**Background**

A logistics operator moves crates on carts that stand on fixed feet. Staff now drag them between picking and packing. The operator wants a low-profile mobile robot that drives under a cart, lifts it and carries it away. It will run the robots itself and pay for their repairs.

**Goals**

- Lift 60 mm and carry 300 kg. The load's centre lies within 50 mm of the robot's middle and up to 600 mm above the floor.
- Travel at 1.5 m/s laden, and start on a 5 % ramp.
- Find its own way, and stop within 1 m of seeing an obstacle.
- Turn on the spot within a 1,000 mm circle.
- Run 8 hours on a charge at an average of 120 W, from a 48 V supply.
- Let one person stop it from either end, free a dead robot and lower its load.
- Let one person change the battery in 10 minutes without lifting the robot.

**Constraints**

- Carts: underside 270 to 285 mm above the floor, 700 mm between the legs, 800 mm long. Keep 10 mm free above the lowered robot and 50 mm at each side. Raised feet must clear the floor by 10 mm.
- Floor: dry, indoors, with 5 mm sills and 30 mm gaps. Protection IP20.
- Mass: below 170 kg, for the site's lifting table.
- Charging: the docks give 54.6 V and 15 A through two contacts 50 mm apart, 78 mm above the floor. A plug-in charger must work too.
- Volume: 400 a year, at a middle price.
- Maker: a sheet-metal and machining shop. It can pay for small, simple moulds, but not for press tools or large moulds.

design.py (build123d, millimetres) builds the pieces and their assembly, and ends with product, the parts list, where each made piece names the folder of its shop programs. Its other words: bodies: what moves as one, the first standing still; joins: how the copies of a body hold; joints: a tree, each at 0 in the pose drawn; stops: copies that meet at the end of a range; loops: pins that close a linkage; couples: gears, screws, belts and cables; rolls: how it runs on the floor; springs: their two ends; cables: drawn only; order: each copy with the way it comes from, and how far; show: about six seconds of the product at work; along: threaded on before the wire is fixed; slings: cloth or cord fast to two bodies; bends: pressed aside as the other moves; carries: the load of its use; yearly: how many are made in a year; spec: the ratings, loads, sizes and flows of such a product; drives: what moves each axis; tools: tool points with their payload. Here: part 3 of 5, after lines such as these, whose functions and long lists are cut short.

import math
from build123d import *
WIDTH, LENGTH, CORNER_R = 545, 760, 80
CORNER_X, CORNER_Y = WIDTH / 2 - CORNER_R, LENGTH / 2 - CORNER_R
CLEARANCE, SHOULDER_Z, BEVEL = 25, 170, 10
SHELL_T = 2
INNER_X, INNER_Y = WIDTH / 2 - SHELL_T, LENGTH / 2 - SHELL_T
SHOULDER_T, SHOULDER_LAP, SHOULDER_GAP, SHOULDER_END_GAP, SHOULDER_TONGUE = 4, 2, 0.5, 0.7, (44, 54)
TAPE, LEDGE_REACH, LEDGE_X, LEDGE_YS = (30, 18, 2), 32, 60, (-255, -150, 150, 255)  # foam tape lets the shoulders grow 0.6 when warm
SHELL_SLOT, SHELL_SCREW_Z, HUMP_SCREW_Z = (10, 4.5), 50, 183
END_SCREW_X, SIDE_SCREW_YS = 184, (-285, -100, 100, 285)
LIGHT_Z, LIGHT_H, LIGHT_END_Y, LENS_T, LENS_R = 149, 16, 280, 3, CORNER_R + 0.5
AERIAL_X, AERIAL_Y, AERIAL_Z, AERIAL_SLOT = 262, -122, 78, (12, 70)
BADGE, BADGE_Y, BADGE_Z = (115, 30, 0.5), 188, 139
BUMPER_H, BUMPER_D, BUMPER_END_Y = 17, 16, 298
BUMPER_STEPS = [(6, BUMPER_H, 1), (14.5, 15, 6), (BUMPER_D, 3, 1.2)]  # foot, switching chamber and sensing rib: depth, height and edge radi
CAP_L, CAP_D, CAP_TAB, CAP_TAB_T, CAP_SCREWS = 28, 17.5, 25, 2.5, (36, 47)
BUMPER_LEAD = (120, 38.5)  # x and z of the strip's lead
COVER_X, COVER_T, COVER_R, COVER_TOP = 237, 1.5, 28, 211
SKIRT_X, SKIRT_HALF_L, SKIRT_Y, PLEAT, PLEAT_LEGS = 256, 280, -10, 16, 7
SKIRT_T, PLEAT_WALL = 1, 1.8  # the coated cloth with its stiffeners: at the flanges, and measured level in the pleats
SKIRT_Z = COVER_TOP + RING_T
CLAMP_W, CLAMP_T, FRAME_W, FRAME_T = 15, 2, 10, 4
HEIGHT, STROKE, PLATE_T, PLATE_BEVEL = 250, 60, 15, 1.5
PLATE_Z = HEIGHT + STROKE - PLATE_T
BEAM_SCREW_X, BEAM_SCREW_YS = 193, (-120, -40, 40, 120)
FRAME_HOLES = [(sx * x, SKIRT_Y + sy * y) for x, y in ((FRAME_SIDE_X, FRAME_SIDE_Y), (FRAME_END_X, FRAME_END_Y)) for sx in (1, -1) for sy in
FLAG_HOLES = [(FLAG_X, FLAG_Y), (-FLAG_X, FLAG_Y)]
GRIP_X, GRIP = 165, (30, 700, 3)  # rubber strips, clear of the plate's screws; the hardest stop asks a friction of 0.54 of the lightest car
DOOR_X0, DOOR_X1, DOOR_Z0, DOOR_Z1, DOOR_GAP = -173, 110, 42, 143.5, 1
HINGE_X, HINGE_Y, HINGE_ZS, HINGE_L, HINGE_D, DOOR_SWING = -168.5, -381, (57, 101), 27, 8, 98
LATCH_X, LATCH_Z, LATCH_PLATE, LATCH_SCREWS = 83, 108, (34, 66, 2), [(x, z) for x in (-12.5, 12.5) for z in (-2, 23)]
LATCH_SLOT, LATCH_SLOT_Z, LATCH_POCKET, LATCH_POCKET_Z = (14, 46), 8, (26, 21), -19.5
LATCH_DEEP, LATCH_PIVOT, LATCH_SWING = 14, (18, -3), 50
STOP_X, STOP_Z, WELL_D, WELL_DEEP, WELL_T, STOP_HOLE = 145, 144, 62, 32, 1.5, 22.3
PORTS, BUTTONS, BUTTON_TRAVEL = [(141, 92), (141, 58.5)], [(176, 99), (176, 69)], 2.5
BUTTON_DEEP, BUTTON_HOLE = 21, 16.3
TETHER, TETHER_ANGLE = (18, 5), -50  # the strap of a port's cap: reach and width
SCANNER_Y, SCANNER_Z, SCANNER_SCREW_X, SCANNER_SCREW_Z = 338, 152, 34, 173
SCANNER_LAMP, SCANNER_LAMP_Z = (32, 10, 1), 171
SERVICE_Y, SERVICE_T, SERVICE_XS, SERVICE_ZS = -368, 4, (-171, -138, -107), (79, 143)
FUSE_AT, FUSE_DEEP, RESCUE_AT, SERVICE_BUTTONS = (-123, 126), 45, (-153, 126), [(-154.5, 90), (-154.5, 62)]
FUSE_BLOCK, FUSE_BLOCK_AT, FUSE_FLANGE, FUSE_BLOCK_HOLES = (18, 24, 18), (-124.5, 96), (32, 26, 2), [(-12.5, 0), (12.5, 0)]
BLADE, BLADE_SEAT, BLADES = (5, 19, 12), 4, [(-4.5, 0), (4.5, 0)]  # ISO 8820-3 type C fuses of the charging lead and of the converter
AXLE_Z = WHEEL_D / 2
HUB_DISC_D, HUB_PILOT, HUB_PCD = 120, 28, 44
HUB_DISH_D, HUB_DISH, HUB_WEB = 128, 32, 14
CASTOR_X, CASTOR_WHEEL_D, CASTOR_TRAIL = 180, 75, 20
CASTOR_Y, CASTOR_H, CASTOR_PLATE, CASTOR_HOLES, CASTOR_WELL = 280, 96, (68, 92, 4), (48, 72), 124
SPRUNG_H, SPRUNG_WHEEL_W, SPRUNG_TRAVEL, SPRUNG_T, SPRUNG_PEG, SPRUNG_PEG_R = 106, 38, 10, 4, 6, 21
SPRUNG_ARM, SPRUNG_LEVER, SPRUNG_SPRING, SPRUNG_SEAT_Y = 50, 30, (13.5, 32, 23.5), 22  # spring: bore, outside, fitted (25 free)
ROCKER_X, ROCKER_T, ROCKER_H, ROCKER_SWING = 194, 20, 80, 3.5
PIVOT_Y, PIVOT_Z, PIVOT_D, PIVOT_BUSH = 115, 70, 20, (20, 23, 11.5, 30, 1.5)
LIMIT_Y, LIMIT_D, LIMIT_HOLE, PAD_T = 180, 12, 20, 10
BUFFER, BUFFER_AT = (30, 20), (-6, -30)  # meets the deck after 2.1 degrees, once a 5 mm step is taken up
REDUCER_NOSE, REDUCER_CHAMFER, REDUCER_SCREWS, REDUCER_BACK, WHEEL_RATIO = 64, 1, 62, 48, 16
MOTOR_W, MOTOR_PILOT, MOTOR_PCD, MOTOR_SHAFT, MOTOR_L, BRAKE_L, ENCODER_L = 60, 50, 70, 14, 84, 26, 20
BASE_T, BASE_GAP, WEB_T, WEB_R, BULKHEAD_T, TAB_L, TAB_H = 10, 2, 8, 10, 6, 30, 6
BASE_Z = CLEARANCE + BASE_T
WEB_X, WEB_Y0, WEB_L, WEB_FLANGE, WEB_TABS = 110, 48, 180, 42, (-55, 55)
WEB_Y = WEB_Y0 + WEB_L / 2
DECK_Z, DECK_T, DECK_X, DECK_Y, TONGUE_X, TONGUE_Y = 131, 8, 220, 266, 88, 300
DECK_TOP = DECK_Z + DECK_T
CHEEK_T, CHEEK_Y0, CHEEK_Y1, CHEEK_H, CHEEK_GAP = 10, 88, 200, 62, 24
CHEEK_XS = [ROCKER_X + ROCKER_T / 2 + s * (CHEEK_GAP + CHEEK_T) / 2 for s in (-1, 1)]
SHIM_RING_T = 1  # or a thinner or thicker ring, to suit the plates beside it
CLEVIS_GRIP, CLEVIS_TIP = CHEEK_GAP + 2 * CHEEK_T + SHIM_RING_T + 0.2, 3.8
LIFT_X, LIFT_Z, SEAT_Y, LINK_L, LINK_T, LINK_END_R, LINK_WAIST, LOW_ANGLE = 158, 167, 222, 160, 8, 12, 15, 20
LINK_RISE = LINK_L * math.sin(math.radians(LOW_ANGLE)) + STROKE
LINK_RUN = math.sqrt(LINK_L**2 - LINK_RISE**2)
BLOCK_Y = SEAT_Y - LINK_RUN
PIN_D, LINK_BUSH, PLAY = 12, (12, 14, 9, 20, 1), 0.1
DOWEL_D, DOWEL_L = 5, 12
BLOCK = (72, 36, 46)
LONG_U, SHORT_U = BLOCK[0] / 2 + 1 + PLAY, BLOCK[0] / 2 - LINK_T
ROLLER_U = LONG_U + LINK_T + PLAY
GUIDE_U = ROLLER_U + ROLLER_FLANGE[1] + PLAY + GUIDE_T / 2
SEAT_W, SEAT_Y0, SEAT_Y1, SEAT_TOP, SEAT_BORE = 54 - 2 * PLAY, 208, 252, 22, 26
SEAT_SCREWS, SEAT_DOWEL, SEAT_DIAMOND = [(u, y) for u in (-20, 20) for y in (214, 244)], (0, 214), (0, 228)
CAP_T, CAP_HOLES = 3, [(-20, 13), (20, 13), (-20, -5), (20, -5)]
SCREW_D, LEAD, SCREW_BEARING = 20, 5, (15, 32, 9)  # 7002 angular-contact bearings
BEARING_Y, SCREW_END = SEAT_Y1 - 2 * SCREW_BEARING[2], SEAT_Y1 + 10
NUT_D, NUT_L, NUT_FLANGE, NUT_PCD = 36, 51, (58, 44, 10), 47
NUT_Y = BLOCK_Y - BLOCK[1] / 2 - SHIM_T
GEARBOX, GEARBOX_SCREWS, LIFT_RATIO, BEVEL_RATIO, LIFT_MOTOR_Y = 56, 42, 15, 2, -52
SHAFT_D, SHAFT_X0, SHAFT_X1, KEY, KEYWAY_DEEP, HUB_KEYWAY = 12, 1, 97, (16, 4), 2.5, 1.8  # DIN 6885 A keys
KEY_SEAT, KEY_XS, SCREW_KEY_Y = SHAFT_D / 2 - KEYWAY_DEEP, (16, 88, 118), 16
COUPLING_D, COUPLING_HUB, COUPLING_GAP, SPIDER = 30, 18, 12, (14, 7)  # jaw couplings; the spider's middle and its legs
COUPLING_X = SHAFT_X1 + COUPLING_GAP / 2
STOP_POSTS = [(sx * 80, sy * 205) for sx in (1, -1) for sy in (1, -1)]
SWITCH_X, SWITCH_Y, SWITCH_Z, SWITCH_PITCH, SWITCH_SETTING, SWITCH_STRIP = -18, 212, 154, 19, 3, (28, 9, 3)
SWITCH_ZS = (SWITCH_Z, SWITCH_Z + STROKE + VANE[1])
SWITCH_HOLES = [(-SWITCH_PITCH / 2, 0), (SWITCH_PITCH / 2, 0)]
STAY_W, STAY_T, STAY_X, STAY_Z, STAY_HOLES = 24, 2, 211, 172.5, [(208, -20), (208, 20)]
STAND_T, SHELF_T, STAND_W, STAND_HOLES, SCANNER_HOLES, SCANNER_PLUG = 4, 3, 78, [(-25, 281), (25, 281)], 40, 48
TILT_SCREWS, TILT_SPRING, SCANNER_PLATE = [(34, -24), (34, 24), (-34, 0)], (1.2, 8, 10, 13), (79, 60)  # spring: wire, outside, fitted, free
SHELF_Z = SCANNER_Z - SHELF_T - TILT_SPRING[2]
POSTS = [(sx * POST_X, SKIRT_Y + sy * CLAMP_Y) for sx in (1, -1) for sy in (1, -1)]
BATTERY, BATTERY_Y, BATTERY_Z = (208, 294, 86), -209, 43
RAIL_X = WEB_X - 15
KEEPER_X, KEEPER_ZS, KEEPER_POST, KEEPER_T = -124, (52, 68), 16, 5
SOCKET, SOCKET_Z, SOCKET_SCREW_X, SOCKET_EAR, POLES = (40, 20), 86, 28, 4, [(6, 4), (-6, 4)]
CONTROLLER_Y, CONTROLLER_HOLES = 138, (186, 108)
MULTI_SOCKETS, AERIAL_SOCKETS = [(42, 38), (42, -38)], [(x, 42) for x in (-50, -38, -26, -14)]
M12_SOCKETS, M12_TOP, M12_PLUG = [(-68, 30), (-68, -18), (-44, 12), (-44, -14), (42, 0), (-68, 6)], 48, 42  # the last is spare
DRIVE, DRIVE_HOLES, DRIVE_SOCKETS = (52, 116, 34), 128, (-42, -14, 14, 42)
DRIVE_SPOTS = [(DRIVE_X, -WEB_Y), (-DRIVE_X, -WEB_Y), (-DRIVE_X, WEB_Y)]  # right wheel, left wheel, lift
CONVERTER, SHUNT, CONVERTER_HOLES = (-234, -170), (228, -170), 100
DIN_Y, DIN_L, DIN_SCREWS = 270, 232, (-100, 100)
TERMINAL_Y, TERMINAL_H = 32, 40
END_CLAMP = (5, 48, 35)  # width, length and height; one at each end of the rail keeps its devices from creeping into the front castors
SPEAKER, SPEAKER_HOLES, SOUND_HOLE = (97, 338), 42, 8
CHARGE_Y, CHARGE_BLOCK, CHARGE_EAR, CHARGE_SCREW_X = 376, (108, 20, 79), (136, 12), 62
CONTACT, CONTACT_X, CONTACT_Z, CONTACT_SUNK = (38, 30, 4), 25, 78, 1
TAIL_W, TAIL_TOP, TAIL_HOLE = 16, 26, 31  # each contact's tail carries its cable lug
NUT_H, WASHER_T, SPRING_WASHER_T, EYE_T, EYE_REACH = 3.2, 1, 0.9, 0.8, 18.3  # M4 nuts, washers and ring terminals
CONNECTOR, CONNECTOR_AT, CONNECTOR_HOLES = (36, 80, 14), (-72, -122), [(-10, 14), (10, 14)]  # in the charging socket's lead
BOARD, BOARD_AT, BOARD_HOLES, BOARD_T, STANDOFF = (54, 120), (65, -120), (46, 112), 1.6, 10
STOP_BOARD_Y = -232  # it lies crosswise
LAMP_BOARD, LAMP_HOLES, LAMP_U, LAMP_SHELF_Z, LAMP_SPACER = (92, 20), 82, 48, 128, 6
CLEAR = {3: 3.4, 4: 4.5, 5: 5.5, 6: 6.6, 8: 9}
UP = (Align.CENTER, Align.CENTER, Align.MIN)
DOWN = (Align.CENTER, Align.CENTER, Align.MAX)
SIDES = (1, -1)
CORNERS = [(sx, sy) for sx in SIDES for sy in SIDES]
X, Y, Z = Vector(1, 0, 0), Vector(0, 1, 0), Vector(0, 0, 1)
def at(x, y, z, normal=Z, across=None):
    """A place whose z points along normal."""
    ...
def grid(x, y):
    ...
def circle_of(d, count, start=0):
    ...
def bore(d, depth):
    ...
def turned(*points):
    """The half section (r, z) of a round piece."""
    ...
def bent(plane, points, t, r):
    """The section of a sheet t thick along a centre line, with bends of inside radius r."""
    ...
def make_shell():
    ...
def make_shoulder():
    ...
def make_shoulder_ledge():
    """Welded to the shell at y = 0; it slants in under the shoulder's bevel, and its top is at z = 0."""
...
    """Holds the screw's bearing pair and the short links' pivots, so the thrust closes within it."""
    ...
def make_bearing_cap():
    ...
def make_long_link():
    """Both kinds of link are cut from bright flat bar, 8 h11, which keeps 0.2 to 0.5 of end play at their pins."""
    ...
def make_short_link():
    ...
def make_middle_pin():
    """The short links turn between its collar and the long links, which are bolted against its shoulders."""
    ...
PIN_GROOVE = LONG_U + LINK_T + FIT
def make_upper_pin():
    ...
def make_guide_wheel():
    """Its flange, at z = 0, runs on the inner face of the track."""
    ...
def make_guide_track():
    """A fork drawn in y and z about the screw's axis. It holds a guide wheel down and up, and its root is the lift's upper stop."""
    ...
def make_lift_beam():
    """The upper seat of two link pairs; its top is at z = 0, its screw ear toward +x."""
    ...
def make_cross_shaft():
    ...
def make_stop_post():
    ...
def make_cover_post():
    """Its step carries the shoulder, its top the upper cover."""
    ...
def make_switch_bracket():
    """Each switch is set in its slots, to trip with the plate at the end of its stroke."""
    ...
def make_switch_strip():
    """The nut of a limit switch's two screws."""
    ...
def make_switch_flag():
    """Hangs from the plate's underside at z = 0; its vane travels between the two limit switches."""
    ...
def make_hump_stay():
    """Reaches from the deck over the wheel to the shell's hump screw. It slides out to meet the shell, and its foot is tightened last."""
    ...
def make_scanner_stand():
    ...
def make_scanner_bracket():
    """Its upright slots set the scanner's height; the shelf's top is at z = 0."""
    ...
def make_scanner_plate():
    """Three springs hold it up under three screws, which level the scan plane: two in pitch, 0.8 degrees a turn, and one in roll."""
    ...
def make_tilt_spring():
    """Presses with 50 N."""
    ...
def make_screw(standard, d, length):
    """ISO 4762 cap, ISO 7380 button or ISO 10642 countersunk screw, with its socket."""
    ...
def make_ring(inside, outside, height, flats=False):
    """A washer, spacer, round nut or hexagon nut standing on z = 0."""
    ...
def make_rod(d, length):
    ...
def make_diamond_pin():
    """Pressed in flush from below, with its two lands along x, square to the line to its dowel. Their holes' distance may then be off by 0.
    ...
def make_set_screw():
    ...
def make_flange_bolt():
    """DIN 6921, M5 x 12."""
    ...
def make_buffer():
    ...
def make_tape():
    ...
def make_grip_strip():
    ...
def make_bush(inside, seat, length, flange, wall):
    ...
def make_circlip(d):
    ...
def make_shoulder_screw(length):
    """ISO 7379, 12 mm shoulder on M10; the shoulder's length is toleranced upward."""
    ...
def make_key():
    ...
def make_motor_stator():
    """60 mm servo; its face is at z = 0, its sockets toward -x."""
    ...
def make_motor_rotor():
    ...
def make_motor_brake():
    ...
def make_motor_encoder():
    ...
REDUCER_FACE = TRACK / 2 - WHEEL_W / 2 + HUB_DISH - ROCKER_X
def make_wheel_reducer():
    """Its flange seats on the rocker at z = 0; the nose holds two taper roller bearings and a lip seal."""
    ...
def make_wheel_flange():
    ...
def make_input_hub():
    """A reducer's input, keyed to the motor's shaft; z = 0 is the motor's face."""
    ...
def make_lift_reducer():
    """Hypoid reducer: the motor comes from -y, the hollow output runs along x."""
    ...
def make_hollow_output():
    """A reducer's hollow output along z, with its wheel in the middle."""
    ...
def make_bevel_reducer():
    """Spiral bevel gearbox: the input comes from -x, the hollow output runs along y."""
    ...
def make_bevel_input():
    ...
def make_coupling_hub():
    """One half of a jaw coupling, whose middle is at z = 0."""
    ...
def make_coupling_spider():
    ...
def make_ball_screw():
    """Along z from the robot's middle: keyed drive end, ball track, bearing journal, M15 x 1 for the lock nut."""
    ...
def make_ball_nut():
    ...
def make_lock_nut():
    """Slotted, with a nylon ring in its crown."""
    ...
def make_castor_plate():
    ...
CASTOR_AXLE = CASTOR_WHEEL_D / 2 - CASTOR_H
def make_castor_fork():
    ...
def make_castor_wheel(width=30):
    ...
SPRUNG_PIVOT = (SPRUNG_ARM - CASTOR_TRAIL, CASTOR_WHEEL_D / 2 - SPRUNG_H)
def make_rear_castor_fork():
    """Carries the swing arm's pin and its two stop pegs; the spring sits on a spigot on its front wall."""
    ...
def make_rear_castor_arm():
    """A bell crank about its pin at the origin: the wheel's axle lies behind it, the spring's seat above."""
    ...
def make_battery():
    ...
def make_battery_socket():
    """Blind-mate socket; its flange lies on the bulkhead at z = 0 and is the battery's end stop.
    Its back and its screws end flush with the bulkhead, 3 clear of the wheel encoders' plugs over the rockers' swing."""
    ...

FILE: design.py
def make_controller():
    with BuildPart() as box:
        with BuildSketch() as outline:
            Rectangle(180, 120)
            chamfer(outline.vertices(), 16)
        extrude(amount=30)
        chamfer(box.edges().group_by(Axis.Z)[-1], 3)
        with BuildSketch():
            RectangleRounded(CONTROLLER_HOLES[0] + 12, CONTROLLER_HOLES[1] + 12, 6)
            with Locations(*grid(*CONTROLLER_HOLES)):
                Circle(CLEAR[4] / 2, mode=Mode.SUBTRACT)
        extrude(amount=3)
        with BuildSketch(Plane.XY.offset(30)) as hood:
            with Locations((-42, 0)):
                Rectangle(84, 106)
            chamfer(hood.vertices(), 14)
        extrude(amount=8)
        with BuildSketch(Plane.XY.offset(30)):  # two multi-pin sockets
            with Locations(*MULTI_SOCKETS):
                RectangleRounded(52, 22, 4)
        extrude(amount=14)
        with Locations(*[(x, y, M12_TOP) for x, y in M12_SOCKETS]):  # M12 sockets
            Cylinder(7.5, M12_TOP - 30, align=DOWN)
            bore(12, 9)
        with Locations(*[(x, y, 38) for x, y in AERIAL_SOCKETS]):  # aerial sockets
            Cylinder(3, 8, align=UP)
    return box.part


def make_m12_plug():
    with BuildPart() as plug:
        revolve(turned((0, -7), (5.5, -7), (6, -6.5), (6, 0), (7.5, 0), (7.5, 10), (6.5, 11), (6.5, 30), (4.5, M12_PLUG), (0, M12_PLUG)))
    return plug.part


def make_charge_connector():
    """A mated pair along y; the half toward +y is screwed down."""
    w, l, h = CONNECTOR
    with BuildPart() as pair:
        Box(w, l, h, align=UP)
        fillet(pair.edges().filter_by(Axis.Y).group_by(Axis.Z)[-1], 3)
        with Locations((0, 0, h)):
            Box(w, 1, 4, mode=Mode.SUBTRACT)
        with Locations(*[(x, y, h) for x, y in CONNECTOR_HOLES]):
            bore(CLEAR[4], h)
    return pair.part


def eared_box(w, l, h, holes):
    with BuildPart() as box:
        with BuildSketch():
            RectangleRounded(w, holes + 12, 3)
            with GridLocations(0, holes, 1, 2):
                Circle(CLEAR[4] / 2, mode=Mode.SUBTRACT)
        extrude(amount=3)
        Box(w, l, h, align=UP)
    return box.part


def make_servo_drive():
    w, l, h = DRIVE
    with BuildPart() as drive:
        add(eared_box(w, l, h, DRIVE_HOLES))
        with Locations(*[(s * x, 0, h) for s in SIDES for x in (15, 21)]):  # cooling fins
            Box(3, l, 24, mode=Mode.SUBTRACT)
        with Locations(*[(0, y, h) for y in DRIVE_SOCKETS]):  # supply, motor, encoder and bus sockets
            Box(22, 12, 8)
    return drive.part


def make_converter():
    """The converter and the shunt regulator come in this finned case."""
    with BuildPart() as converter:
        add(eared_box(46, CONVERTER_HOLES - 16, 32, CONVERTER_HOLES))
        with Locations(*[(x, 0, 32) for x in range(-15, 16, 6)]):
            Box(3, CONVERTER_HOLES, 10, mode=Mode.SUBTRACT)
        with Locations(*[(s * 14, CONVERTER_HOLES / 2 - 8, 16) for s in SIDES]):  # input and output sockets
            Box(14, 4, 12)
    return converter.part


def make_din_rail():
    """EN 60715 top-hat rail, 35 x 7.5."""
    with BuildPart() as rail:
        extrude(bent(Plane.YZ, [(-17.5, 7), (-13, 7), (-13, 0.5), (13, 0.5), (13, 7), (17.5, 7)], 1, 0.8), amount=DIN_L / 2, both=True)
        with Locations(*[(x, 0, 1) for x in DIN_SCREWS]):
            bore(CLEAR[4], 1)
    return rail.part


def rail_foot():
    """Cuts the seat and the two sprung hooks for the rail into a section."""
    Polygon((-17.8, 3), (17.8, 3), (17, 6.5), (17.5, 6.5), (17.5, 7.5), (-17.5, 7.5), (-17.5, 6.5), (-17, 6.5), align=None, mode=Mode.SUBTRACT)
    with GridLocations(39.6, 0, 2, 1), Locations((0, 3)):
        Rectangle(1.4, 30, mode=Mode.SUBTRACT)
    with GridLocations(33.6, 0, 2, 1), Locations((0, 7.5)):
        Rectangle(1.4, 10.5, align=(Align.CENTER, Align.MIN), mode=Mode.SUBTRACT)


def make_rail_device(width, height, poles):
    """A module whose sprung foot snaps over the rail's lips, with a row of terminals at each end."""
    with BuildPart() as device:
        with BuildSketch(Plane.YZ):
            Polygon((-40, 3), (40, 3), (40, TERMINAL_H), (23, TERMINAL_H), (23, height), (-23, height), (-23, TERMINAL_H), (-40, TERMINAL_H), align=None)
            rail_foot()
        extrude(amount=width / 2 - 0.1, both=True)
        with Locations((0, 0, TERMINAL_H)), GridLocations(width / poles, 2 * TERMINAL_Y, poles, 2):
            bore(min(width / poles - 1.5, 8), 3)
    return device.part


def make_end_clamp():
    """Snaps onto the rail like a device."""
    width, length, height = END_CLAMP
    with BuildPart() as clamp:
        with BuildSketch(Plane.YZ) as outline:
            with Locations((0, 3)):
                Rectangle(length, height - 3, align=(Align.CENTER, Align.MIN))
            chamfer(outline.vertices().group_by(Axis.Y)[-1], 6)
            rail_foot()
        extrude(amount=width / 2, both=True)
    return clamp.part


def make_speaker():
    with BuildPart() as speaker:
        with BuildSketch():
            RectangleRounded(52, 52, 4)
            Circle(22, mode=Mode.SUBTRACT)
            with Locations(*grid(SPEAKER_HOLES, SPEAKER_HOLES)):
                Circle(CLEAR[3] / 2, mode=Mode.SUBTRACT)
        extrude(amount=2)
        revolve(turned((22, 2), (24, 2), (14, 20), (20, 20), (20, 34), (0, 34), (0, 12), (10, 14)))
    return speaker.part


def make_scanner_base(width, height):
    with BuildPart() as base:
        Box(width, width, height, align=UP)
        fillet(base.edges().filter_by(Axis.Z), 2)
        with Locations(*[at(s * SCANNER_HOLES / 2, 0, 0, -Z) for s in SIDES]):
            bore(3, 7)
        with Locations(at(0, 0, SCANNER_SCREW_Z - SCANNER_Z, -Y)):  # M12 plug
            Cylinder(7, SCANNER_PLUG, align=UP)
        with BuildSketch(Plane(at(0, width / 2, SCANNER_LAMP_Z - SCANNER_Z, Y))):
            RectangleRounded(*SCANNER_LAMP[:2], 2)
        extrude(amount=-SCANNER_LAMP[2], mode=Mode.SUBTRACT)
    return base.part


def make_scanner_window():
    """The window of a scanner's status light."""
    with BuildPart() as window:
        with BuildSketch():
            RectangleRounded(*SCANNER_LAMP[:2], 2)
        extrude(amount=-SCANNER_LAMP[2])
    return window.part


def make_scanner_head(width, height):
    with BuildPart() as head:
        with BuildSketch():
            RectangleRounded(width, width, 2)
        extrude(amount=2)
        with BuildSketch(Plane.XY.offset(2)):  # the heads of its four corner screws
            with GridLocations(width - 8, width - 8, 2, 2):
                Circle(2.2)
                RegularPolygon(1, 6, mode=Mode.SUBTRACT)
        extrude(amount=1)
        revolve(turned(
            (0, 2), (width / 2 - 3, 2), (width / 2 - 4.5, height - 5), (width / 2 - 3.5, height - 5), (width / 2 - 3.5, height - 1.5), (width / 2 - 5, height),
            (0, height),
        ))
    return head.part


def make_bumper():
    """A rubber switch strip bent round one end of the shell."""
    with BuildPart() as strip:
        for depth, height, radius in BUMPER_STEPS:
            with BuildSketch(Plane.XY.offset((BUMPER_H - height) / 2)):
                RectangleRounded(WIDTH + 2 * depth, LENGTH + 2 * depth, CORNER_R + depth)
            extrude(amount=height)
            rims = strip.faces().filter_by(Plane.XY).filter_by(lambda f: abs(abs(f.center().Z - BUMPER_H / 2) - height / 2) < 0.01)
            fillet([edge for rim in rims for edge in rim.outer_wire().edges()], radius)
        with BuildSketch():
            RectangleRounded(WIDTH, LENGTH, CORNER_R)
        extrude(amount=BUMPER_H, mode=Mode.SUBTRACT)
        split(bisect_by=Plane.XZ.offset(BUMPER_END_Y))
        with Locations(at(BUMPER_LEAD[0], -LENGTH / 2 - 1, BUMPER_LEAD[1] - CLEARANCE, Y)):  # the lead's rubber sleeve
            Cylinder(2.4, 7, align=UP)
    return strip.part


def make_stop_body():
    with BuildPart() as body:
        revolve(turned((0, -13), (11, -13), (11, 0), (14.75, 0), (14.75, 10), (13.75, 11), (9.1, 11), (9.1, 4), (0, 4)))
    return body.part


def make_stop_head():
    with BuildPart() as head:
        with Locations((0, 0, 20)):
            Cylinder(20, 19, align=UP)
        fillet(head.edges().group_by(Axis.Z)[-1], 8)
        with Locations((0, 0, 9)):
            Cylinder(9, 12, align=UP)
        with PolarLocations(21, 12):
            Cylinder(2, 80, mode=Mode.SUBTRACT)
        with BuildSketch(Plane.XY.offset(39)):  # grooves that show the way to turn
            for angle in (0, 120, 240):
                SlotArc(CenterArc((0, 0), 8, angle, 80), 1.5)
        extrude(amount=-0.7, mode=Mode.SUBTRACT)
    return head.part


def make_stop_collar():
    with BuildPart() as collar:
        revolve(turned((11.15, 0), (26.5, 0), (29, 2.5), (29, 27), (26, 27), (24, 1), (11.15, 1)))
    return collar.part


def make_stop_contacts():
    with BuildPart() as contacts:
        with Locations((0, 0, -13)):
            Box(29.5, 29.5, 6, align=DOWN)
        with Locations((0, 0, -19)), GridLocations(9.9, 0, 3, 1):
            Box(9.7, 38, 28, align=DOWN)
    return contacts.part


def make_button_body():
    with BuildPart() as body:
        revolve(turned(
            (0, -BUTTON_DEEP), (7, -BUTTON_DEEP), (7, -15), (8, -15), (8, 0), (9, 0), (9, 1.2), (8.2, 2), (7.2, 2), (7.2, 1.7), (6.1, 1.7),
            (6.1, -0.5 - BUTTON_TRAVEL), (0, -0.5 - BUTTON_TRAVEL),
        ))
    return body.part


def make_button_cap():
    with BuildPart() as cap:
        with Locations((0, 0, -0.5)):
            Cylinder(6, 2.8, align=UP)
        fillet(cap.edges().group_by(Axis.Z)[-1], 0.3)
    return cap.part


def make_port():
    """A panel socket under its rubber cap, which hangs on a looped strap."""
    reach, width = TETHER
    with BuildPart() as port:
        with BuildSketch(Plane.XZ.rotated((0, 0, TETHER_ANGLE))):
            with Locations((reach - 4, 2)):
                SlotOverall(8, 3.6)
                SlotOverall(6, 1.6, mode=Mode.SUBTRACT)
        extrude(amount=width / 2, both=True)
        revolve(turned((0, -BUTTON_DEEP), (9, -BUTTON_DEEP), (9, -14), (11, -14), (11, 0), (14.5, 0), (14.5, 3.5), (13, 5), (0, 5)))
        with BuildSketch(Plane.XY.offset(5)):
            SlotOverall(11, 8)
        extrude(amount=-2.5, mode=Mode.SUBTRACT)
    return port.part


def make_fuse_holder():
    """Its fluted cap unscrews with the fuse."""
    with BuildPart() as holder:
        revolve(turned((0, -FUSE_DEEP), (9, -FUSE_DEEP), (9, -14), (11, -14), (11, 0), (13, 0), (13, 6), (12, 7), (0, 7)))
        with Locations((0, 0, 2)), PolarLocations(13.5, 10):
            Cylinder(1.5, 5, align=UP, mode=Mode.SUBTRACT)
    return holder.part


def make_fuse_block():
    """Its flange lies on the panel at z = 0; the feed and the two outputs are at its back."""
    with BuildPart() as block:
        with BuildSketch():
            RectangleRounded(*FUSE_FLANGE[:2], 3)
            with Locations(*FUSE_BLOCK_HOLES):
                Circle(CLEAR[3] / 2, mode=Mode.SUBTRACT)
        extrude(amount=FUSE_FLANGE[2])
        with BuildSketch():
            RectangleRounded(*FUSE_BLOCK[:2], 2)
        extrude(amount=-FUSE_BLOCK[2])
        with Locations(*BLADES):
            Box(*BLADE[:2], 2 * BLADE_SEAT, mode=Mode.SUBTRACT)
    return block.part


def make_blade_fuse():
    with BuildPart() as fuse:
        Box(*BLADE, align=UP)
        chamfer(fuse.edges().filter_by(Plane.XY), 0.5)
    return fuse.part


def make_aerial():
    with BuildPart() as aerial:
        revolve(turned((0, -9), (3, -9), (3, 0), (5.5, 0), (5.5, 20), (4.5, 110), (0, 110)))
        fillet(aerial.edges().group_by(Axis.Z)[-1], 3)
    return aerial.part


def make_slotted_switch():
    with BuildPart() as switch:
        Box(26, 7, 3, align=UP)
        Box(13, 7, 15, align=UP)
        with Locations((0, 0, 7)):
            Box(5, 7, 8, align=UP, mode=Mode.SUBTRACT)
        with GridLocations(SWITCH_PITCH, 0, 2, 1):
            Hole(CLEAR[3] / 2)
    return switch.part


def hinge_leaf(side, knuckles):
    """A leaf behind the panels, about the pin at x = y = 0, with these of the five knuckles."""
    back = -INNER_Y - HINGE_Y
    with BuildPart() as leaf:
        with Locations((side * 12.25, back + 0.75)):
            Box(15.5, 1.5, HINGE_L, align=UP)
        with Locations(*[(0, 0, (k + 0.5) * HINGE_L / 5) for k in knuckles]):
            Cylinder(HINGE_D / 2, HINGE_L / 5 - 0.1)
            with Locations((side * 2.5, back + 0.75)):
                Box(5, 1.5, HINGE_L / 5 - 0.1)
    return leaf.part


def make_hinge_fixed():
    with BuildPart() as leaf:
        add(hinge_leaf(-1, (0, 2, 4)))
        Cylinder(2, HINGE_L, align=UP)
    return leaf.part


def make_hinge_moving():
    with BuildPart() as leaf:
        add(hinge_leaf(1, (1, 3)))
        with Locations(*[(0.75, -3.5, (k + 0.5) * HINGE_L / 5) for k in (1, 3)]):  # stop tongues
            Box(1.5, 7, HINGE_L / 5 - 0.1)
        Hole(2.05)
    return leaf.part


def make_latch_case():
    """Behind the door, whose inner face is z = 0; a finger goes into its pocket and under the lever's tip."""
    with BuildPart() as case:
        with Locations((0, -0.5)):
            Box(LATCH_PLATE[0], LATCH_PLATE[1] - 1, LATCH_DEEP + 2, align=DOWN)
        with BuildSketch():
            with Locations((0, LATCH_POCKET_Z)):
                RectangleRounded(*LATCH_POCKET, 2)
            Rectangle(12.2, 2 * LATCH_PIVOT[0])
        extrude(amount=-LATCH_DEEP, mode=Mode.SUBTRACT)
        with Locations((0, LATCH_PIVOT[0])):
            Box(12.2, LATCH_SLOT[1], LATCH_DEEP + 2, align=(Align.CENTER, Align.MIN, Align.MAX), mode=Mode.SUBTRACT)
        with Locations(at(0, *LATCH_PIVOT, X)):
            Cylinder(1.5, LATCH_SLOT[0])
        with Locations(*LATCH_SCREWS):
            bore(3, 8)
    return case.part


def make_latch_lever():
    """Lifted, it takes its pawl from behind the shell's rim and is the door's handle."""
    rim = DOOR_Z1 - LATCH_Z
    with BuildPart() as lever:
        with BuildSketch(Plane.YZ) as side:
            Polygon((-14, 5), (-14, 2), (0, 1), (12, -6), (28, -6), (28, 5), align=None)
            fillet(side.vertices(), 1)
            with Locations(LATCH_PIVOT):
                Circle(1.55, mode=Mode.SUBTRACT)
        extrude(amount=6, both=True)
        with Locations((0, rim + 4, -0.1)):  # pawl
            Box(8, 14, 4, align=(Align.CENTER, Align.MAX, Align.MAX))
        with Locations((0, 2, 5)):  # button of the catch
            Cylinder(2.5, 0.8, align=UP)
    return lever.part

def make_latch_plate():
    with BuildPart() as plate:
        with BuildSketch():
            RectangleRounded(*LATCH_PLATE[:2], 3)
            with Locations((0, LATCH_SLOT_Z)):
                Rectangle(12.4, LATCH_SLOT[1], mode=Mode.SUBTRACT)
            with Locations((0, LATCH_POCKET_Z)):
                RectangleRounded(*LATCH_POCKET, 2, mode=Mode.SUBTRACT)
            with Locations(*LATCH_SCREWS):
                Circle(CLEAR[3] / 2, mode=Mode.SUBTRACT)
        extrude(amount=LATCH_PLATE[2])
    return plate.part


# ---------------------------------------------------------------- Places

HALF_TURN = [Rot(0, 0, 0), Rot(0, 0, 180)]
FACING = dict(zip(SIDES, HALF_TURN))
RISE, RUN = LINK_RISE / LINK_L, LINK_RUN / LINK_L
BLOCK_PIN, MIDDLE_PIN, SEAT_PIN, UPPER_PIN = (BLOCK_Y, 0), (SEAT_Y - LINK_RUN / 2, LINK_RISE / 2), (SEAT_Y, 0), (SEAT_Y, LINK_RISE)
LIFTS = [Pos(sx * LIFT_X, 0, LIFT_Z) * FACING[sy] for sx, sy in CORNERS]
SCREW_AXES = [at(sx * LIFT_X, 0, LIFT_Z, sy * Y, Z) for sx, sy in CORNERS]
SHAFT_AXES = [at(0, 0, LIFT_Z, s * X, Z) for s in SIDES]
COUPLING_HUBS = [axis * at(0, 0, COUPLING_X, -e * Z) for axis in SHAFT_AXES for e in SIDES]
AXLES = [at(s * ROCKER_X, 0, AXLE_Z, s * X) for s in SIDES]
HUBS = [axle * Pos(0, 0, REDUCER_FACE - HUB_DISH) for axle in AXLES]
MOTORS = [axle * Pos(0, 0, -REDUCER_BACK) for axle in AXLES] + [at(0, LIFT_MOTOR_Y, LIFT_Z, Y)]
CASTORS = [Pos(s * CASTOR_X, CASTOR_Y, CASTOR_H) for s in SIDES]
REAR_CASTORS = [Pos(s * CASTOR_X, -CASTOR_Y, SPRUNG_H) for s in SIDES]
REAR_PLATES = [castor * Rot(0, 0, 90) for castor in REAR_CASTORS]
SWING_ARMS = [castor * Pos(0, *SPRUNG_PIVOT) for castor in REAR_CASTORS]
CASTOR_SPRINGS = [castor * at(0, SPRUNG_SEAT_Y, SPRUNG_PIVOT[1] + SPRUNG_LEVER, Y) for castor in REAR_CASTORS]
CLEVIS = [[at(s * (CHEEK_XS[1] + CHEEK_T / 2 + SHIM_RING_T), y, PIVOT_Z, s * X) for s in SIDES] for y in (PIVOT_Y, LIMIT_Y)]
LUGS = [
    turn * place * Pos(0, 0, -BASE_GAP) for turn in HALF_TURN
    for place in [at(INNER_X, y, BASE_Z, X) for y in SIDE_SCREW_YS] + [at(s * END_SCREW_X, -INNER_Y, BASE_Z, -Y) for s in SIDES]
]
LEDGES = [
    turn * Pos(x, y, SHOULDER_Z + BEVEL - SHOULDER_T - TAPE[2]) * Rot(0, 0, angle) for turn in HALF_TURN
    for x, y, angle in [*[(INNER_X, y, 90) for y in LEDGE_YS], (LEDGE_X, -INNER_Y, 0), (LEDGE_X, INNER_Y, 180)]
]
LAMPS = [Pos(sx * CORNER_X, sy * CORNER_Y, LAMP_SHELF_Z) * Rot(0, 0, math.degrees(math.atan2(sy, sx))) for sx, sy in CORNERS]
LAMP_FACES = [lamp * at(LAMP_U - LAMP_SPACER, 0, LIGHT_Z - LAMP_SHELF_Z, X) for lamp in LAMPS]
WELLS = [turn * at(STOP_X, WELL_DEEP - LENGTH / 2, STOP_Z, -Y) for turn in HALF_TURN]
STOP_SEATS = [well * Pos(0, 0, WELL_T + 1) for well in WELLS]
PANEL = at(0, -LENGTH / 2, 0, -Y)
SERVICE = at(0, SERVICE_Y, 0, -Y)
FUSES = SERVICE * Pos(*FUSE_BLOCK_AT)
BUTTON_SEATS = dict(zip(("Power", "Reset", "Release", "Lowering"), [PANEL * Pos(*p) for p in BUTTONS] + [SERVICE * Pos(*p) for p in SERVICE_BUTTONS]))
LATCH = at(LATCH_X, -INNER_Y, LATCH_Z, -Y)
CAPS = [at(sx * WIDTH / 2, sy * BUMPER_END_Y, CLEARANCE + BUMPER_H / 2, sx * X, -sy * Y) for sx, sy in CORNERS]
DRIVES = [Pos(x, y, BASE_Z) for x, y in DRIVE_SPOTS]
AERIALS = [turn * Pos(AERIAL_X, AERIAL_Y, AERIAL_Z) for turn in HALF_TURN]
CHARGER = at(0, CHARGE_Y, BASE_Z, Y, -X)
CONTACTS = [CHARGER * Pos(s * CONTACT_X, CONTACT_Z - BASE_Z, -CONTACT_SUNK) for s in SIDES]
SOCKET_AT = at(0, -WEB_Y0 - BULKHEAD_T, SOCKET_Z, -Y)
SWITCH_AT = Pos(SWITCH_X, SWITCH_Y, DECK_TOP) * Rot(0, 0, -90)
SWITCHES = [SWITCH_AT * at(0, SHELL_T, z - DECK_TOP, Y) for z in SWITCH_ZS]
CONTROLLER_AT = Pos(0, CONTROLLER_Y, BASE_Z)
BOARDS = [Pos(*BOARD_AT, DECK_TOP + STANDOFF), Pos(0, STOP_BOARD_Y, DECK_TOP + STANDOFF) * Rot(0, 0, 90)]
SEAT_ENDS = [lift * at(0, SEAT_Y1, 0, Y, -X) for lift in LIFTS]
BEARINGS = [axis * Pos(0, 0, BEARING_Y + k * SCREW_BEARING[2]) for axis in SCREW_AXES for k in (0, 1)]
SCANNERS = [turn * Pos(0, SCANNER_Y, SCANNER_Z) for turn in HALF_TURN]
FRONT_SCANNER, REAR_SCANNER = (56, 36, 36), (50, 33, 37)  # width, height of base and of head


def paired(u, pin, inward=False, across=None):
    """The places u to both sides of each lift screw, on one of its pins."""
    return [lift * at(e * u, *pin, (-e if inward else e) * X, across) for lift in LIFTS for e in SIDES]


def standing(points, z, normal=Z):
    return [at(x, y, z, normal) for x, y in points]


def put(part, places):
    return [place * part for place in places]


def within(places, points, z=0, normal=Z):
    return [place * at(x, y, z, normal) for place in places for x, y in points]


ORIGIN = [(0, 0)]
CAP_NUTS = within(CAPS, [(x, 0) for x in CAP_SCREWS], -SHELL_T, -Z)
LAMP_NUTS = within(LAMP_FACES, [(s * LAMP_HOLES / 2, 0) for s in SIDES], LAMP_SPACER + SHELL_T)
EYES = [contact * at(0, TAIL_TOP, -TAIL_HOLE, Y, -Z) for contact in CONTACTS]
CONTACT_BACKS = within(CONTACTS, ORIGIN, CONTACT_SUNK - CHARGE_BLOCK[1], -Z)
M12_PLUGS = within([CONTROLLER_AT], M12_SOCKETS[:-1], M12_TOP)
TILT_SEATS = within(SCANNERS, TILT_SCREWS, SHELF_Z - SCANNER_Z)
SCREWS = {  # name: standard, thread, length, places; all but the terminal screws go in with medium threadlocker
    "Wheel bolt": ("ISO4762", 6, 16, within(HUBS, circle_of(HUB_PCD, 6), HUB_DISH + HUB_WEB - 6)),
    "Reducer bolt": ("ISO4762", 6, 30, within(AXLES, grid(REDUCER_SCREWS, REDUCER_SCREWS), ROCKER_T)),
    "Motor screw": ("ISO4762", 5, 16, within(MOTORS, circle_of(MOTOR_PCD, 4, 45), -7, -Z)),
    "Castor bolt": (
        "ISO4762", 8, 12,
        standing([(s * (CASTOR_X - CASTOR_HOLES[0] / 2), CASTOR_Y + e * CASTOR_HOLES[1] / 2) for s in SIDES for e in SIDES], CASTOR_H - CASTOR_PLATE[2], -Z)
        + within(REAR_PLATES, grid(*CASTOR_HOLES), -CASTOR_PLATE[2], -Z),
    ),
    "Rocker bolt": (
        "ISO4762", 8, 25,
        standing([(s * (CASTOR_X + CASTOR_HOLES[0] / 2), CASTOR_Y + e * CASTOR_HOLES[1] / 2) for s in SIDES for e in SIDES], CASTOR_H - CASTOR_PLATE[2], -Z),
    ),
    "Deck screw": ("ISO10642", 6, 16, standing(DECK_SCREWS, DECK_TOP)),
    "Seat screw": ("ISO10642", 6, 16, standing(on_corners(SEAT_SCREWS), DECK_Z, -Z)),
    "Post screw": ("ISO10642", 6, 20, standing(STOP_POSTS + POSTS, DECK_Z, -Z)),
    "Track screw": ("ISO10642", 5, 16, standing(GUIDE_FEET, DECK_Z, -Z)),
    "Gearbox screw": ("ISO4762", 5, 60, standing(GEARBOX_FEET, LIFT_Z + GEARBOX / 2 - 3)),
    "Ball nut screw": ("ISO4762", 6, 20, [lift * at(u, NUT_Y - NUT_FLANGE[2], z, -Y) for lift in LIFTS for u, z in circle_of(NUT_PCD, 4, 45)]),
    "Bearing cap screw": ("ISO4762", 4, 10, within(SEAT_ENDS, CAP_HOLES, CAP_T)),
    "Plate screw": ("ISO10642", 6, 30, standing([(s * BEAM_SCREW_X, y) for s in SIDES for y in BEAM_SCREW_YS], PLATE_Z + PLATE_T)),
    "Skirt frame screw": ("ISO10642", 4, 20, standing(FRAME_HOLES, PLATE_Z + PLATE_T)),
    "Skirt clamp screw": ("ISO7380", 3, 6, standing(clamp_holes(), SKIRT_Z + SKIRT_T + CLAMP_T)),
    "Cover screw": ("ISO7380", 4, 12, standing(POSTS, SKIRT_Z + SKIRT_T + CLAMP_T)),
    "Shell screw": (
        "ISO7380", 4, 10, within(LUGS, [(0, SHELL_SCREW_Z - BASE_Z)], BASE_GAP + SHELL_T) + [at(s * WIDTH / 2, 0, HUMP_SCREW_Z, s * X) for s in SIDES],
    ),
    "Bumper cap screw": ("ISO7380", 3, 6, within(CAPS, [(x, 0) for x in CAP_SCREWS], CAP_TAB_T)),
    "Latch screw": ("ISO7380", 3, 10, within([LATCH], LATCH_SCREWS, SHELL_T + LATCH_PLATE[2])),
    "Lamp screw": ("ISO7380", 3, 12, within(LAMP_FACES, [(s * LAMP_HOLES / 2, 0) for s in SIDES], -BOARD_T, -Z)),
    "Flag screw": ("ISO10642", 6, 25, standing(FLAG_HOLES, PLATE_Z + PLATE_T)),
    "Switch screw": ("ISO4762", 3, 8, within(SWITCHES, SWITCH_HOLES, 3)),
    "Bracket screw": ("ISO7380", 4, 8, standing(SWITCH_SCREWS + STAY_SCREWS, DECK_TOP + STAY_T)),
    "Stand screw": ("ISO4762", 4, 10, standing(STAND_SCREWS, DECK_TOP + STAND_T)),
    "Levelling screw": ("ISO7380", 4, 8, [turn * at(s * SCANNER_SCREW_X, TONGUE_Y + SHELF_T, SCANNER_SCREW_Z, Y) for turn in HALF_TURN for s in SIDES]),
    "Tilt screw": ("ISO4762", 4, 20, within(SCANNERS, TILT_SCREWS)),
    "Scanner screw": ("ISO4762", 3, 8, within(SCANNERS, [(s * SCANNER_HOLES / 2, 0) for s in SIDES], -SHELF_T, -Z)),
    "Board screw": ("ISO7380", 3, 6, standing(BOARD_FEET, DECK_TOP + STANDOFF + BOARD_T)),
    "Connector screw": ("ISO4762", 4, 20, standing(CONNECTOR_SCREWS, DECK_TOP + CONNECTOR[2])),
    "Unit screw": ("ISO4762", 4, 10, standing(CONTROLLER_SCREWS + DRIVE_SCREWS + CONVERTER_SCREWS, BASE_Z + 3)),
    "Rail screw": ("ISO7380", 4, 8, standing(DIN_RAIL_SCREWS, BASE_Z + 1)),
    "Guard screw": ("ISO7380", 4, 8, standing(GUARD_SCREWS, BASE_Z + COVER_T)),
    "Speaker screw": ("ISO4762", 3, 8, standing(BASE_M3, BASE_Z + 2)),
    "Battery rail screw": ("ISO10642", 5, 16, standing(BATTERY_RAIL_SCREWS, BATTERY_Z)),
    "Socket screw": ("ISO4762", 4, 10, within([SOCKET_AT], [(s * SOCKET_SCREW_X, 0) for s in SIDES], SOCKET_EAR)),
    "Keeper screw": ("ISO4762", 6, 16, [at(KEEPER_X, KEEPER_Y - KEEPER_T, z, -Y) for z in KEEPER_ZS]),
    "Fuse block screw": ("ISO7380", 3, 6, within([FUSES], FUSE_BLOCK_HOLES, FUSE_FLANGE[2])),
    "Charge block screw": ("ISO4762", 5, 20, standing(CHARGE_SCREWS, BASE_Z + CHARGE_EAR[1])),
    "Contact screw": ("ISO10642", 4, 25, CONTACTS),
    "Terminal screw": ("ISO4762", 4, 12, within(EYES, ORIGIN, EYE_T + SPRING_WASHER_T)),
}


def screws(name):
    *size, places = SCREWS[name]
    return put(make_screw(*size), places)


if __name__ == "__main__":
    assembly = Compound(children=[
        Pos(0, 0, CLEARANCE) * make_base_plate(),  # Base plate-1
        *put(make_web(), [Pos(sx * WEB_X, sy * WEB_Y, BASE_Z) * FACING[sx] for sx, sy in CORNERS]),  # Web
        *put(make_bulkhead(), [turn * at(0, -WEB_Y0, BASE_Z, -Y) for turn in HALF_TURN]),  # Bulkhead
        *put(make_castor_bridge(), [Pos(s * CASTOR_X, -CASTOR_Y, BASE_Z) for s in SIDES]),  # Castor bridge
        *put(make_cheek(), [at(s * x, 0, BASE_Z, X) for s in SIDES for x in CHEEK_XS]),  # Cheek
        *put(make_shell_lug(), LUGS),  # Shell lug
        *put(make_shell_shim(), LUGS),  # Shell shim
        SERVICE * make_service_panel(),  # Service panel-1
        Pos(KEEPER_X, KEEPER_Y + KEEPER_POST / 2, BASE_Z) * make_keeper_post(),  # Keeper post-1
        *put(make_rocker_arm(), [at(s * (ROCKER_X + ROCKER_T / 2), 0, 0, X) for s in SIDES]),  # Rocker arm
        *put(make_bush(*PIVOT_BUSH), [at(s * (ROCKER_X + ROCKER_T / 2) + e * ROCKER_T / 2, PIVOT_Y, PIVOT_Z, e * X) for s in SIDES for e in SIDES]),  # Rocker bush
        *put(make_pivot_pin(), CLEVIS[0]),  # Pivot pin
        *put(make_circlip(PIVOT_D), within(CLEVIS[0], ORIGIN, -CLEVIS_GRIP - 0.05, -Z)),  # Pivot circlip
        *put(make_ring(PIVOT_D, 28, SHIM_RING_T), within(CLEVIS[0], ORIGIN, 0, -Z)),  # Pivot shim ring
        *put(make_limit_pin(), CLEVIS[1]),  # Limit pin
        *put(make_circlip(PIN_D), paired(PIN_GROOVE + 0.05, UPPER_PIN) + within(CLEVIS[1], ORIGIN, -CLEVIS_GRIP - 0.05, -Z)),  # Circlip
        *put(make_castor_pad(), [Pos(s * CASTOR_X, CASTOR_Y, CASTOR_H) * FACING[s] for s in SIDES]),  # Castor pad
        *put(make_buffer(), standing([(s * (CASTOR_X + BUFFER_AT[0]), CASTOR_Y + BUFFER_AT[1]) for s in SIDES], CASTOR_H + PAD_T)),  # Rocker buffer
        *put(make_castor_plate(), CASTORS),  # Castor plate
        *put(make_castor_fork(), CASTORS),  # Castor fork
        *put(make_castor_wheel(), [c * at(0, -CASTOR_TRAIL, CASTOR_AXLE, X) for c in CASTORS]),  # Castor wheel
        *put(make_castor_plate(), REAR_PLATES),  # Rear castor plate
        *put(make_rear_castor_fork(), REAR_CASTORS),  # Rear castor fork
        *put(make_rear_castor_arm(), SWING_ARMS),  # Rear castor arm
        *put(make_ring(*SPRUNG_SPRING), CASTOR_SPRINGS),  # Rear castor spring
        *put(make_castor_wheel(SPRUNG_WHEEL_W), [arm * at(0, -SPRUNG_ARM, 0, X) for arm in SWING_ARMS]),  # Rear castor wheel
        *put(make_wheel_reducer(), AXLES),  # Wheel reducer
        *put(make_wheel_flange(), AXLES),  # Wheel reducer output
        *put(make_input_hub(), MOTORS[:2]),  # Wheel reducer input
        *put(make_motor_stator(), MOTORS),  # Motor stator
        *put(make_motor_rotor(), MOTORS),  # Motor rotor
        *put(make_motor_brake(), MOTORS),  # Motor brake
        *put(make_motor_encoder(), MOTORS),  # Motor encoder
        *put(make_wheel_hub(), HUBS),  # Wheel hub
        *put(make_tyre(), HUBS),  # Tyre
        *put(make_wheel_guard(), [turn * Pos(0, 0, AXLE_Z) for turn in HALF_TURN]),  # Wheel guard
        Pos(0, 0, DECK_Z) * make_lift_deck(),  # Lift deck-1
        Pos(0, 0, LIFT_Z) * make_lift_reducer(),  # Lift reducer-1
        MOTORS[2] * make_input_hub(),  # Lift reducer input-1
        SHAFT_AXES[0] * make_hollow_output(),  # Lift reducer output-1
        *put(make_cross_shaft(), SHAFT_AXES),  # Cross shaft
        *put(make_coupling_hub(), COUPLING_HUBS),  # Coupling hub
        *put(make_coupling_spider(), COUPLING_HUBS[::2]),  # Coupling spider
        *put(make_set_screw(), [hub * at(0, SHAFT_D / 2 + 7.99, (COUPLING_GAP + COUPLING_HUB) / 2, Y) for hub in COUPLING_HUBS]),  # Set screw
        *put(make_key(), [axis * at(KEY_SEAT, 0, x, X, Z) for axis in SHAFT_AXES for x in KEY_XS] + [axis * at(KEY_SEAT, 0, SCREW_KEY_Y, X, Z) for axis in SCREW_AXES]),  # Key
        *put(make_bevel_reducer(), [Pos(s * LIFT_X, 0, LIFT_Z) * FACING[s] for s in SIDES]),  # Bevel reducer
        *put(make_bevel_input(), SHAFT_AXES),  # Bevel reducer input
        *put(make_hollow_output(), SCREW_AXES[::2]),  # Bevel reducer output
        *put(make_ball_screw(), SCREW_AXES[::2]),  # Front ball screw
        *put(make_ball_screw(), SCREW_AXES[1::2]),  # Rear ball screw
        *put(make_ball_nut(), [lift * at(0, NUT_Y, 0, Y) for lift in LIFTS[::2]]),  # Front ball nut
        *put(make_ball_nut(), [lift * at(0, NUT_Y, 0, Y) for lift in LIFTS[1::2]]),  # Rear ball nut
        *put(make_nut_shim(), [lift * at(0, NUT_Y, 0, Y, -X) for lift in LIFTS]),  # Nut shim
        *put(make_nut_block(), [lift * Pos(0, BLOCK_Y, 0) for lift in LIFTS]),  # Nut block
        *put(make_lower_seat(), [lift * Pos(0, SEAT_Y, 0) for lift in LIFTS]),  # Lower seat
        *put(make_rod(DOWEL_D, DOWEL_L), standing(SEAT_DOWELS, DECK_TOP - 4) + standing(GEARBOX_DOWELS, DECK_Z + 1)),  # Dowel
        *put(make_diamond_pin(), standing(DIAMOND_PINS, DECK_Z)),  # Diamond pin
        *put(make_ring(23.5, *SCREW_BEARING[1:]), BEARINGS),  # Screw bearing outer ring
        *put(make_ring(SCREW_BEARING[0], 23.3, SCREW_BEARING[2]), BEARINGS),  # Screw bearing inner ring
        *put(make_lock_nut(), within(SCREW_AXES, ORIGIN, SEAT_Y1)),  # Lock nut
        *put(make_bearing_cap(), SEAT_ENDS),  # Bearing cap
        *put(make_long_link(), paired(LONG_U, BLOCK_PIN, across=Vector(0, RUN, RISE))),  # Long link
        *put(make_short_link(), paired(SHORT_U, SEAT_PIN, across=Vector(0, -RUN, RISE))),  # Short link
        *put(make_bush(*LINK_BUSH), paired(LONG_U, BLOCK_PIN, True) + paired(LONG_U, UPPER_PIN, True) + paired(SHORT_U, SEAT_PIN, True) + paired(SHORT_U + LINK_T, MIDDLE_PIN)),  # Link bush
        *put(make_middle_pin(), paired(0, MIDDLE_PIN)[::2]),  # Middle pin
        *put(make_flange_bolt(), paired(LONG_U + LINK_T, MIDDLE_PIN)),  # Link bolt
        *put(make_upper_pin(), paired(0, UPPER_PIN)[::2]),  # Upper pin
        *put(make_shoulder_screw(20), paired(BLOCK[0] / 2, BLOCK_PIN)),  # Block pin
        *put(make_shoulder_screw(10), paired(SEAT_W / 2, SEAT_PIN)),  # Seat pin
        *put(make_ring(PIN_D, 18, SHIM_RING_T), paired(SHORT_U + LINK_T + PLAY, SEAT_PIN) + within(CLEVIS[1], ORIGIN, 0, -Z)),  # Shim ring
        *put(make_guide_wheel(), paired(ROLLER_U, BLOCK_PIN)),  # Guide wheel
        *put(make_guide_track(), [lift * at(e * GUIDE_U, 0, 0, X) for lift in LIFTS for e in SIDES]),  # Guide track
        *put(make_lift_beam(), [Pos(s * LIFT_X, 0, PLATE_Z) * FACING[s] for s in SIDES]),  # Lift beam
        *put(make_stop_post(), standing(STOP_POSTS, DECK_TOP)),  # Stop post
        SWITCH_AT * make_switch_bracket(),  # Switch bracket-1
        *put(make_slotted_switch(), SWITCHES),  # Limit switch
        *put(make_switch_strip(), within(SWITCHES, ORIGIN, -SHELL_T, -Z)),  # Switch strip
        Pos(0, 0, PLATE_Z) * make_switch_flag(),  # Switch flag-1
        Pos(0, 0, PLATE_Z) * make_top_plate(),  # Top plate-1
        *put(make_grip_strip(), standing([(s * GRIP_X, 0) for s in SIDES], PLATE_Z + PLATE_T)),  # Grip strip
        Pos(0, SKIRT_Y, SKIRT_Z) * make_skirt(),  # Skirt-1
        Pos(0, 0, SKIRT_Z + SKIRT_T) * make_skirt_clamp(),  # Skirt clamp-1
        Pos(0, 0, PLATE_Z - SKIRT_T - FRAME_T) * make_skirt_frame(),  # Skirt frame-1
        Pos(0, 0, COVER_TOP) * make_cover_ring(),  # Cover ring-1
        Location() * make_right_cover_wall(),  # Right cover wall-1
        Location() * make_left_cover_wall(),  # Left cover wall-1
        *put(make_cover_post(), standing(POSTS, DECK_TOP)),  # Cover post
        *put(make_hump_stay(), [turn * Pos(0, 0, DECK_TOP) for turn in HALF_TURN]),  # Hump stay
        Location() * make_shell(),  # Shell-1
        *put(make_shoulder(), HALF_TURN),  # Shoulder
        *put(make_shoulder_ledge(), LEDGES),  # Shoulder ledge
        *put(make_tape(), within(LEDGES, [(0, LEDGE_REACH)])),  # Shoulder tape
        *put(make_badge(), [turn * at(WIDTH / 2, BADGE_Y, BADGE_Z, X) for turn in HALF_TURN]),  # Badge
        *put(make_bumper(), [turn * Pos(0, 0, CLEARANCE) for turn in HALF_TURN]),  # Bumper
        *put(make_bumper_cap(), CAPS),  # Bumper cap
        *put(make_lens(), [at(sx * (CORNER_X + LENS_R), sy * (CORNER_Y + LENS_R), LIGHT_Z, sx * sy * Z, sx * X) for sx, sy in CORNERS]),  # Lens
        *put(make_lamp_bracket(), LAMPS),  # Lamp bracket
        *put(make_lamp_board(), within(LAMP_FACES, ORIGIN, -BOARD_T)),  # Lamp board
        *put(make_ring(3.2, 6, LAMP_SPACER), within(LAMP_FACES, [(s * LAMP_HOLES / 2, 0) for s in SIDES])),  # Lamp spacer
        at(0, -INNER_Y, 0, -Y) * make_door(),  # Door-1
        at(DOOR_X1 + 4, SHELL_T - INNER_Y, LATCH_Z - 10, -Y) * make_door_stop(),  # Door stop-1
        *put(make_hinge_fixed(), [Pos(HINGE_X, HINGE_Y, z) for z in HINGE_ZS]),  # Hinge fixed leaf
        *put(make_hinge_moving(), [Pos(HINGE_X, HINGE_Y, z) for z in HINGE_ZS]),  # Hinge moving leaf
        LATCH * make_latch_case(),  # Latch case-1
        LATCH * make_latch_lever(),  # Latch lever-1
        LATCH * Pos(0, 0, SHELL_T) * make_latch_plate(),  # Latch plate-1
        *put(make_stop_well(), WELLS),  # Stop well
        *put(make_stop_collar(), within(WELLS, ORIGIN, WELL_T)),  # Stop collar
        *put(make_stop_body(), STOP_SEATS),  # Stop button body
        *put(make_stop_head(), STOP_SEATS),  # Stop button head
        *put(make_ring(22, 29, 6), within(WELLS, ORIGIN, 0, -Z)),  # Stop button nut
        *put(make_stop_contacts(), STOP_SEATS),  # Stop button contacts
        PANEL * Pos(*PORTS[0]) * make_port(),  # Charging socket-1
        PANEL * Pos(*PORTS[1]) * make_port(),  # Network socket-1
        SERVICE * Pos(*RESCUE_AT) * make_port(),  # Rescue socket-1

        SERVICE * Pos(*FUSE_AT) * make_fuse_holder(),  # Fuse holder-1
        FUSES * make_fuse_block(),  # Fuse block-1
        FUSES * Pos(*BLADES[0], -BLADE_SEAT) * make_blade_fuse(),  # Charging fuse-1
        FUSES * Pos(*BLADES[1], -BLADE_SEAT) * make_blade_fuse(),  # Converter fuse-1
        *put(make_ring(22, 28, 5), within([PANEL], PORTS, -SHELL_T, -Z) + within([SERVICE], [RESCUE_AT, FUSE_AT], -SERVICE_T, -Z)),  # Socket nut
        BUTTON_SEATS["Power"] * make_button_body(),  # Power button body-1
        BUTTON_SEATS["Power"] * make_button_cap(),  # Power button cap-1
        BUTTON_SEATS["Reset"] * make_button_body(),  # Reset button body-1
        BUTTON_SEATS["Reset"] * make_button_cap(),  # Reset button cap-1
        BUTTON_SEATS["Release"] * make_button_body(),  # Release button body-1
        BUTTON_SEATS["Release"] * make_button_cap(),  # Release button cap-1
        BUTTON_SEATS["Lowering"] * make_button_body(),  # Lowering button body-1
        BUTTON_SEATS["Lowering"] * make_button_cap(),  # Lowering button cap-1
        *put(make_ring(16, 18, 3, flats=True), within([PANEL], BUTTONS, -SHELL_T, -Z) + within([SERVICE], SERVICE_BUTTONS, -SERVICE_T, -Z)),  # Button nut
        *put(make_aerial_shelf(), within(AERIALS, ORIGIN, -SHELL_T)),  # Aerial shelf
        *put(make_aerial(), AERIALS),  # Aerial
        *put(make_ring(6, 9, 2, flats=True), within(AERIALS, ORIGIN, -SHELL_T, -Z)),  # Aerial nut
        *put(make_scanner_stand(), [turn * Pos(0, TONGUE_Y, DECK_TOP) for turn in HALF_TURN]),  # Scanner stand
        *put(make_scanner_bracket(), [turn * Pos(0, TONGUE_Y, SHELF_Z) for turn in HALF_TURN]),  # Scanner bracket
        *put(make_tilt_spring(), TILT_SEATS),  # Tilt spring
        *put(make_scanner_plate(), SCANNERS),  # Scanner plate
        SCANNERS[0] * make_scanner_base(*FRONT_SCANNER[:2]),  # Front scanner base-1
        SCANNERS[0] * Pos(0, 0, FRONT_SCANNER[1]) * make_scanner_head(*FRONT_SCANNER[::2]),  # Front scanner head-1
        SCANNERS[0] * at(0, FRONT_SCANNER[0] / 2, SCANNER_LAMP_Z - SCANNER_Z, Y) * make_scanner_window(),  # Front scanner window-1
        SCANNERS[1] * make_scanner_base(*REAR_SCANNER[:2]),  # Rear scanner base-1
        SCANNERS[1] * Pos(0, 0, REAR_SCANNER[1]) * make_scanner_head(*REAR_SCANNER[::2]),  # Rear scanner head-1
        SCANNERS[1] * at(0, REAR_SCANNER[0] / 2, SCANNER_LAMP_Z - SCANNER_Z, Y) * make_scanner_window(),  # Rear scanner window-1
        Pos(0, BATTERY_Y, BATTERY_Z) * make_battery(),  # Battery-1
        *put(make_battery_rail(), [Pos(s * RAIL_X, BATTERY_Y, BASE_Z) * FACING[s] for s in SIDES]),  # Battery rail
        SOCKET_AT * make_battery_socket(),  # Battery socket-1
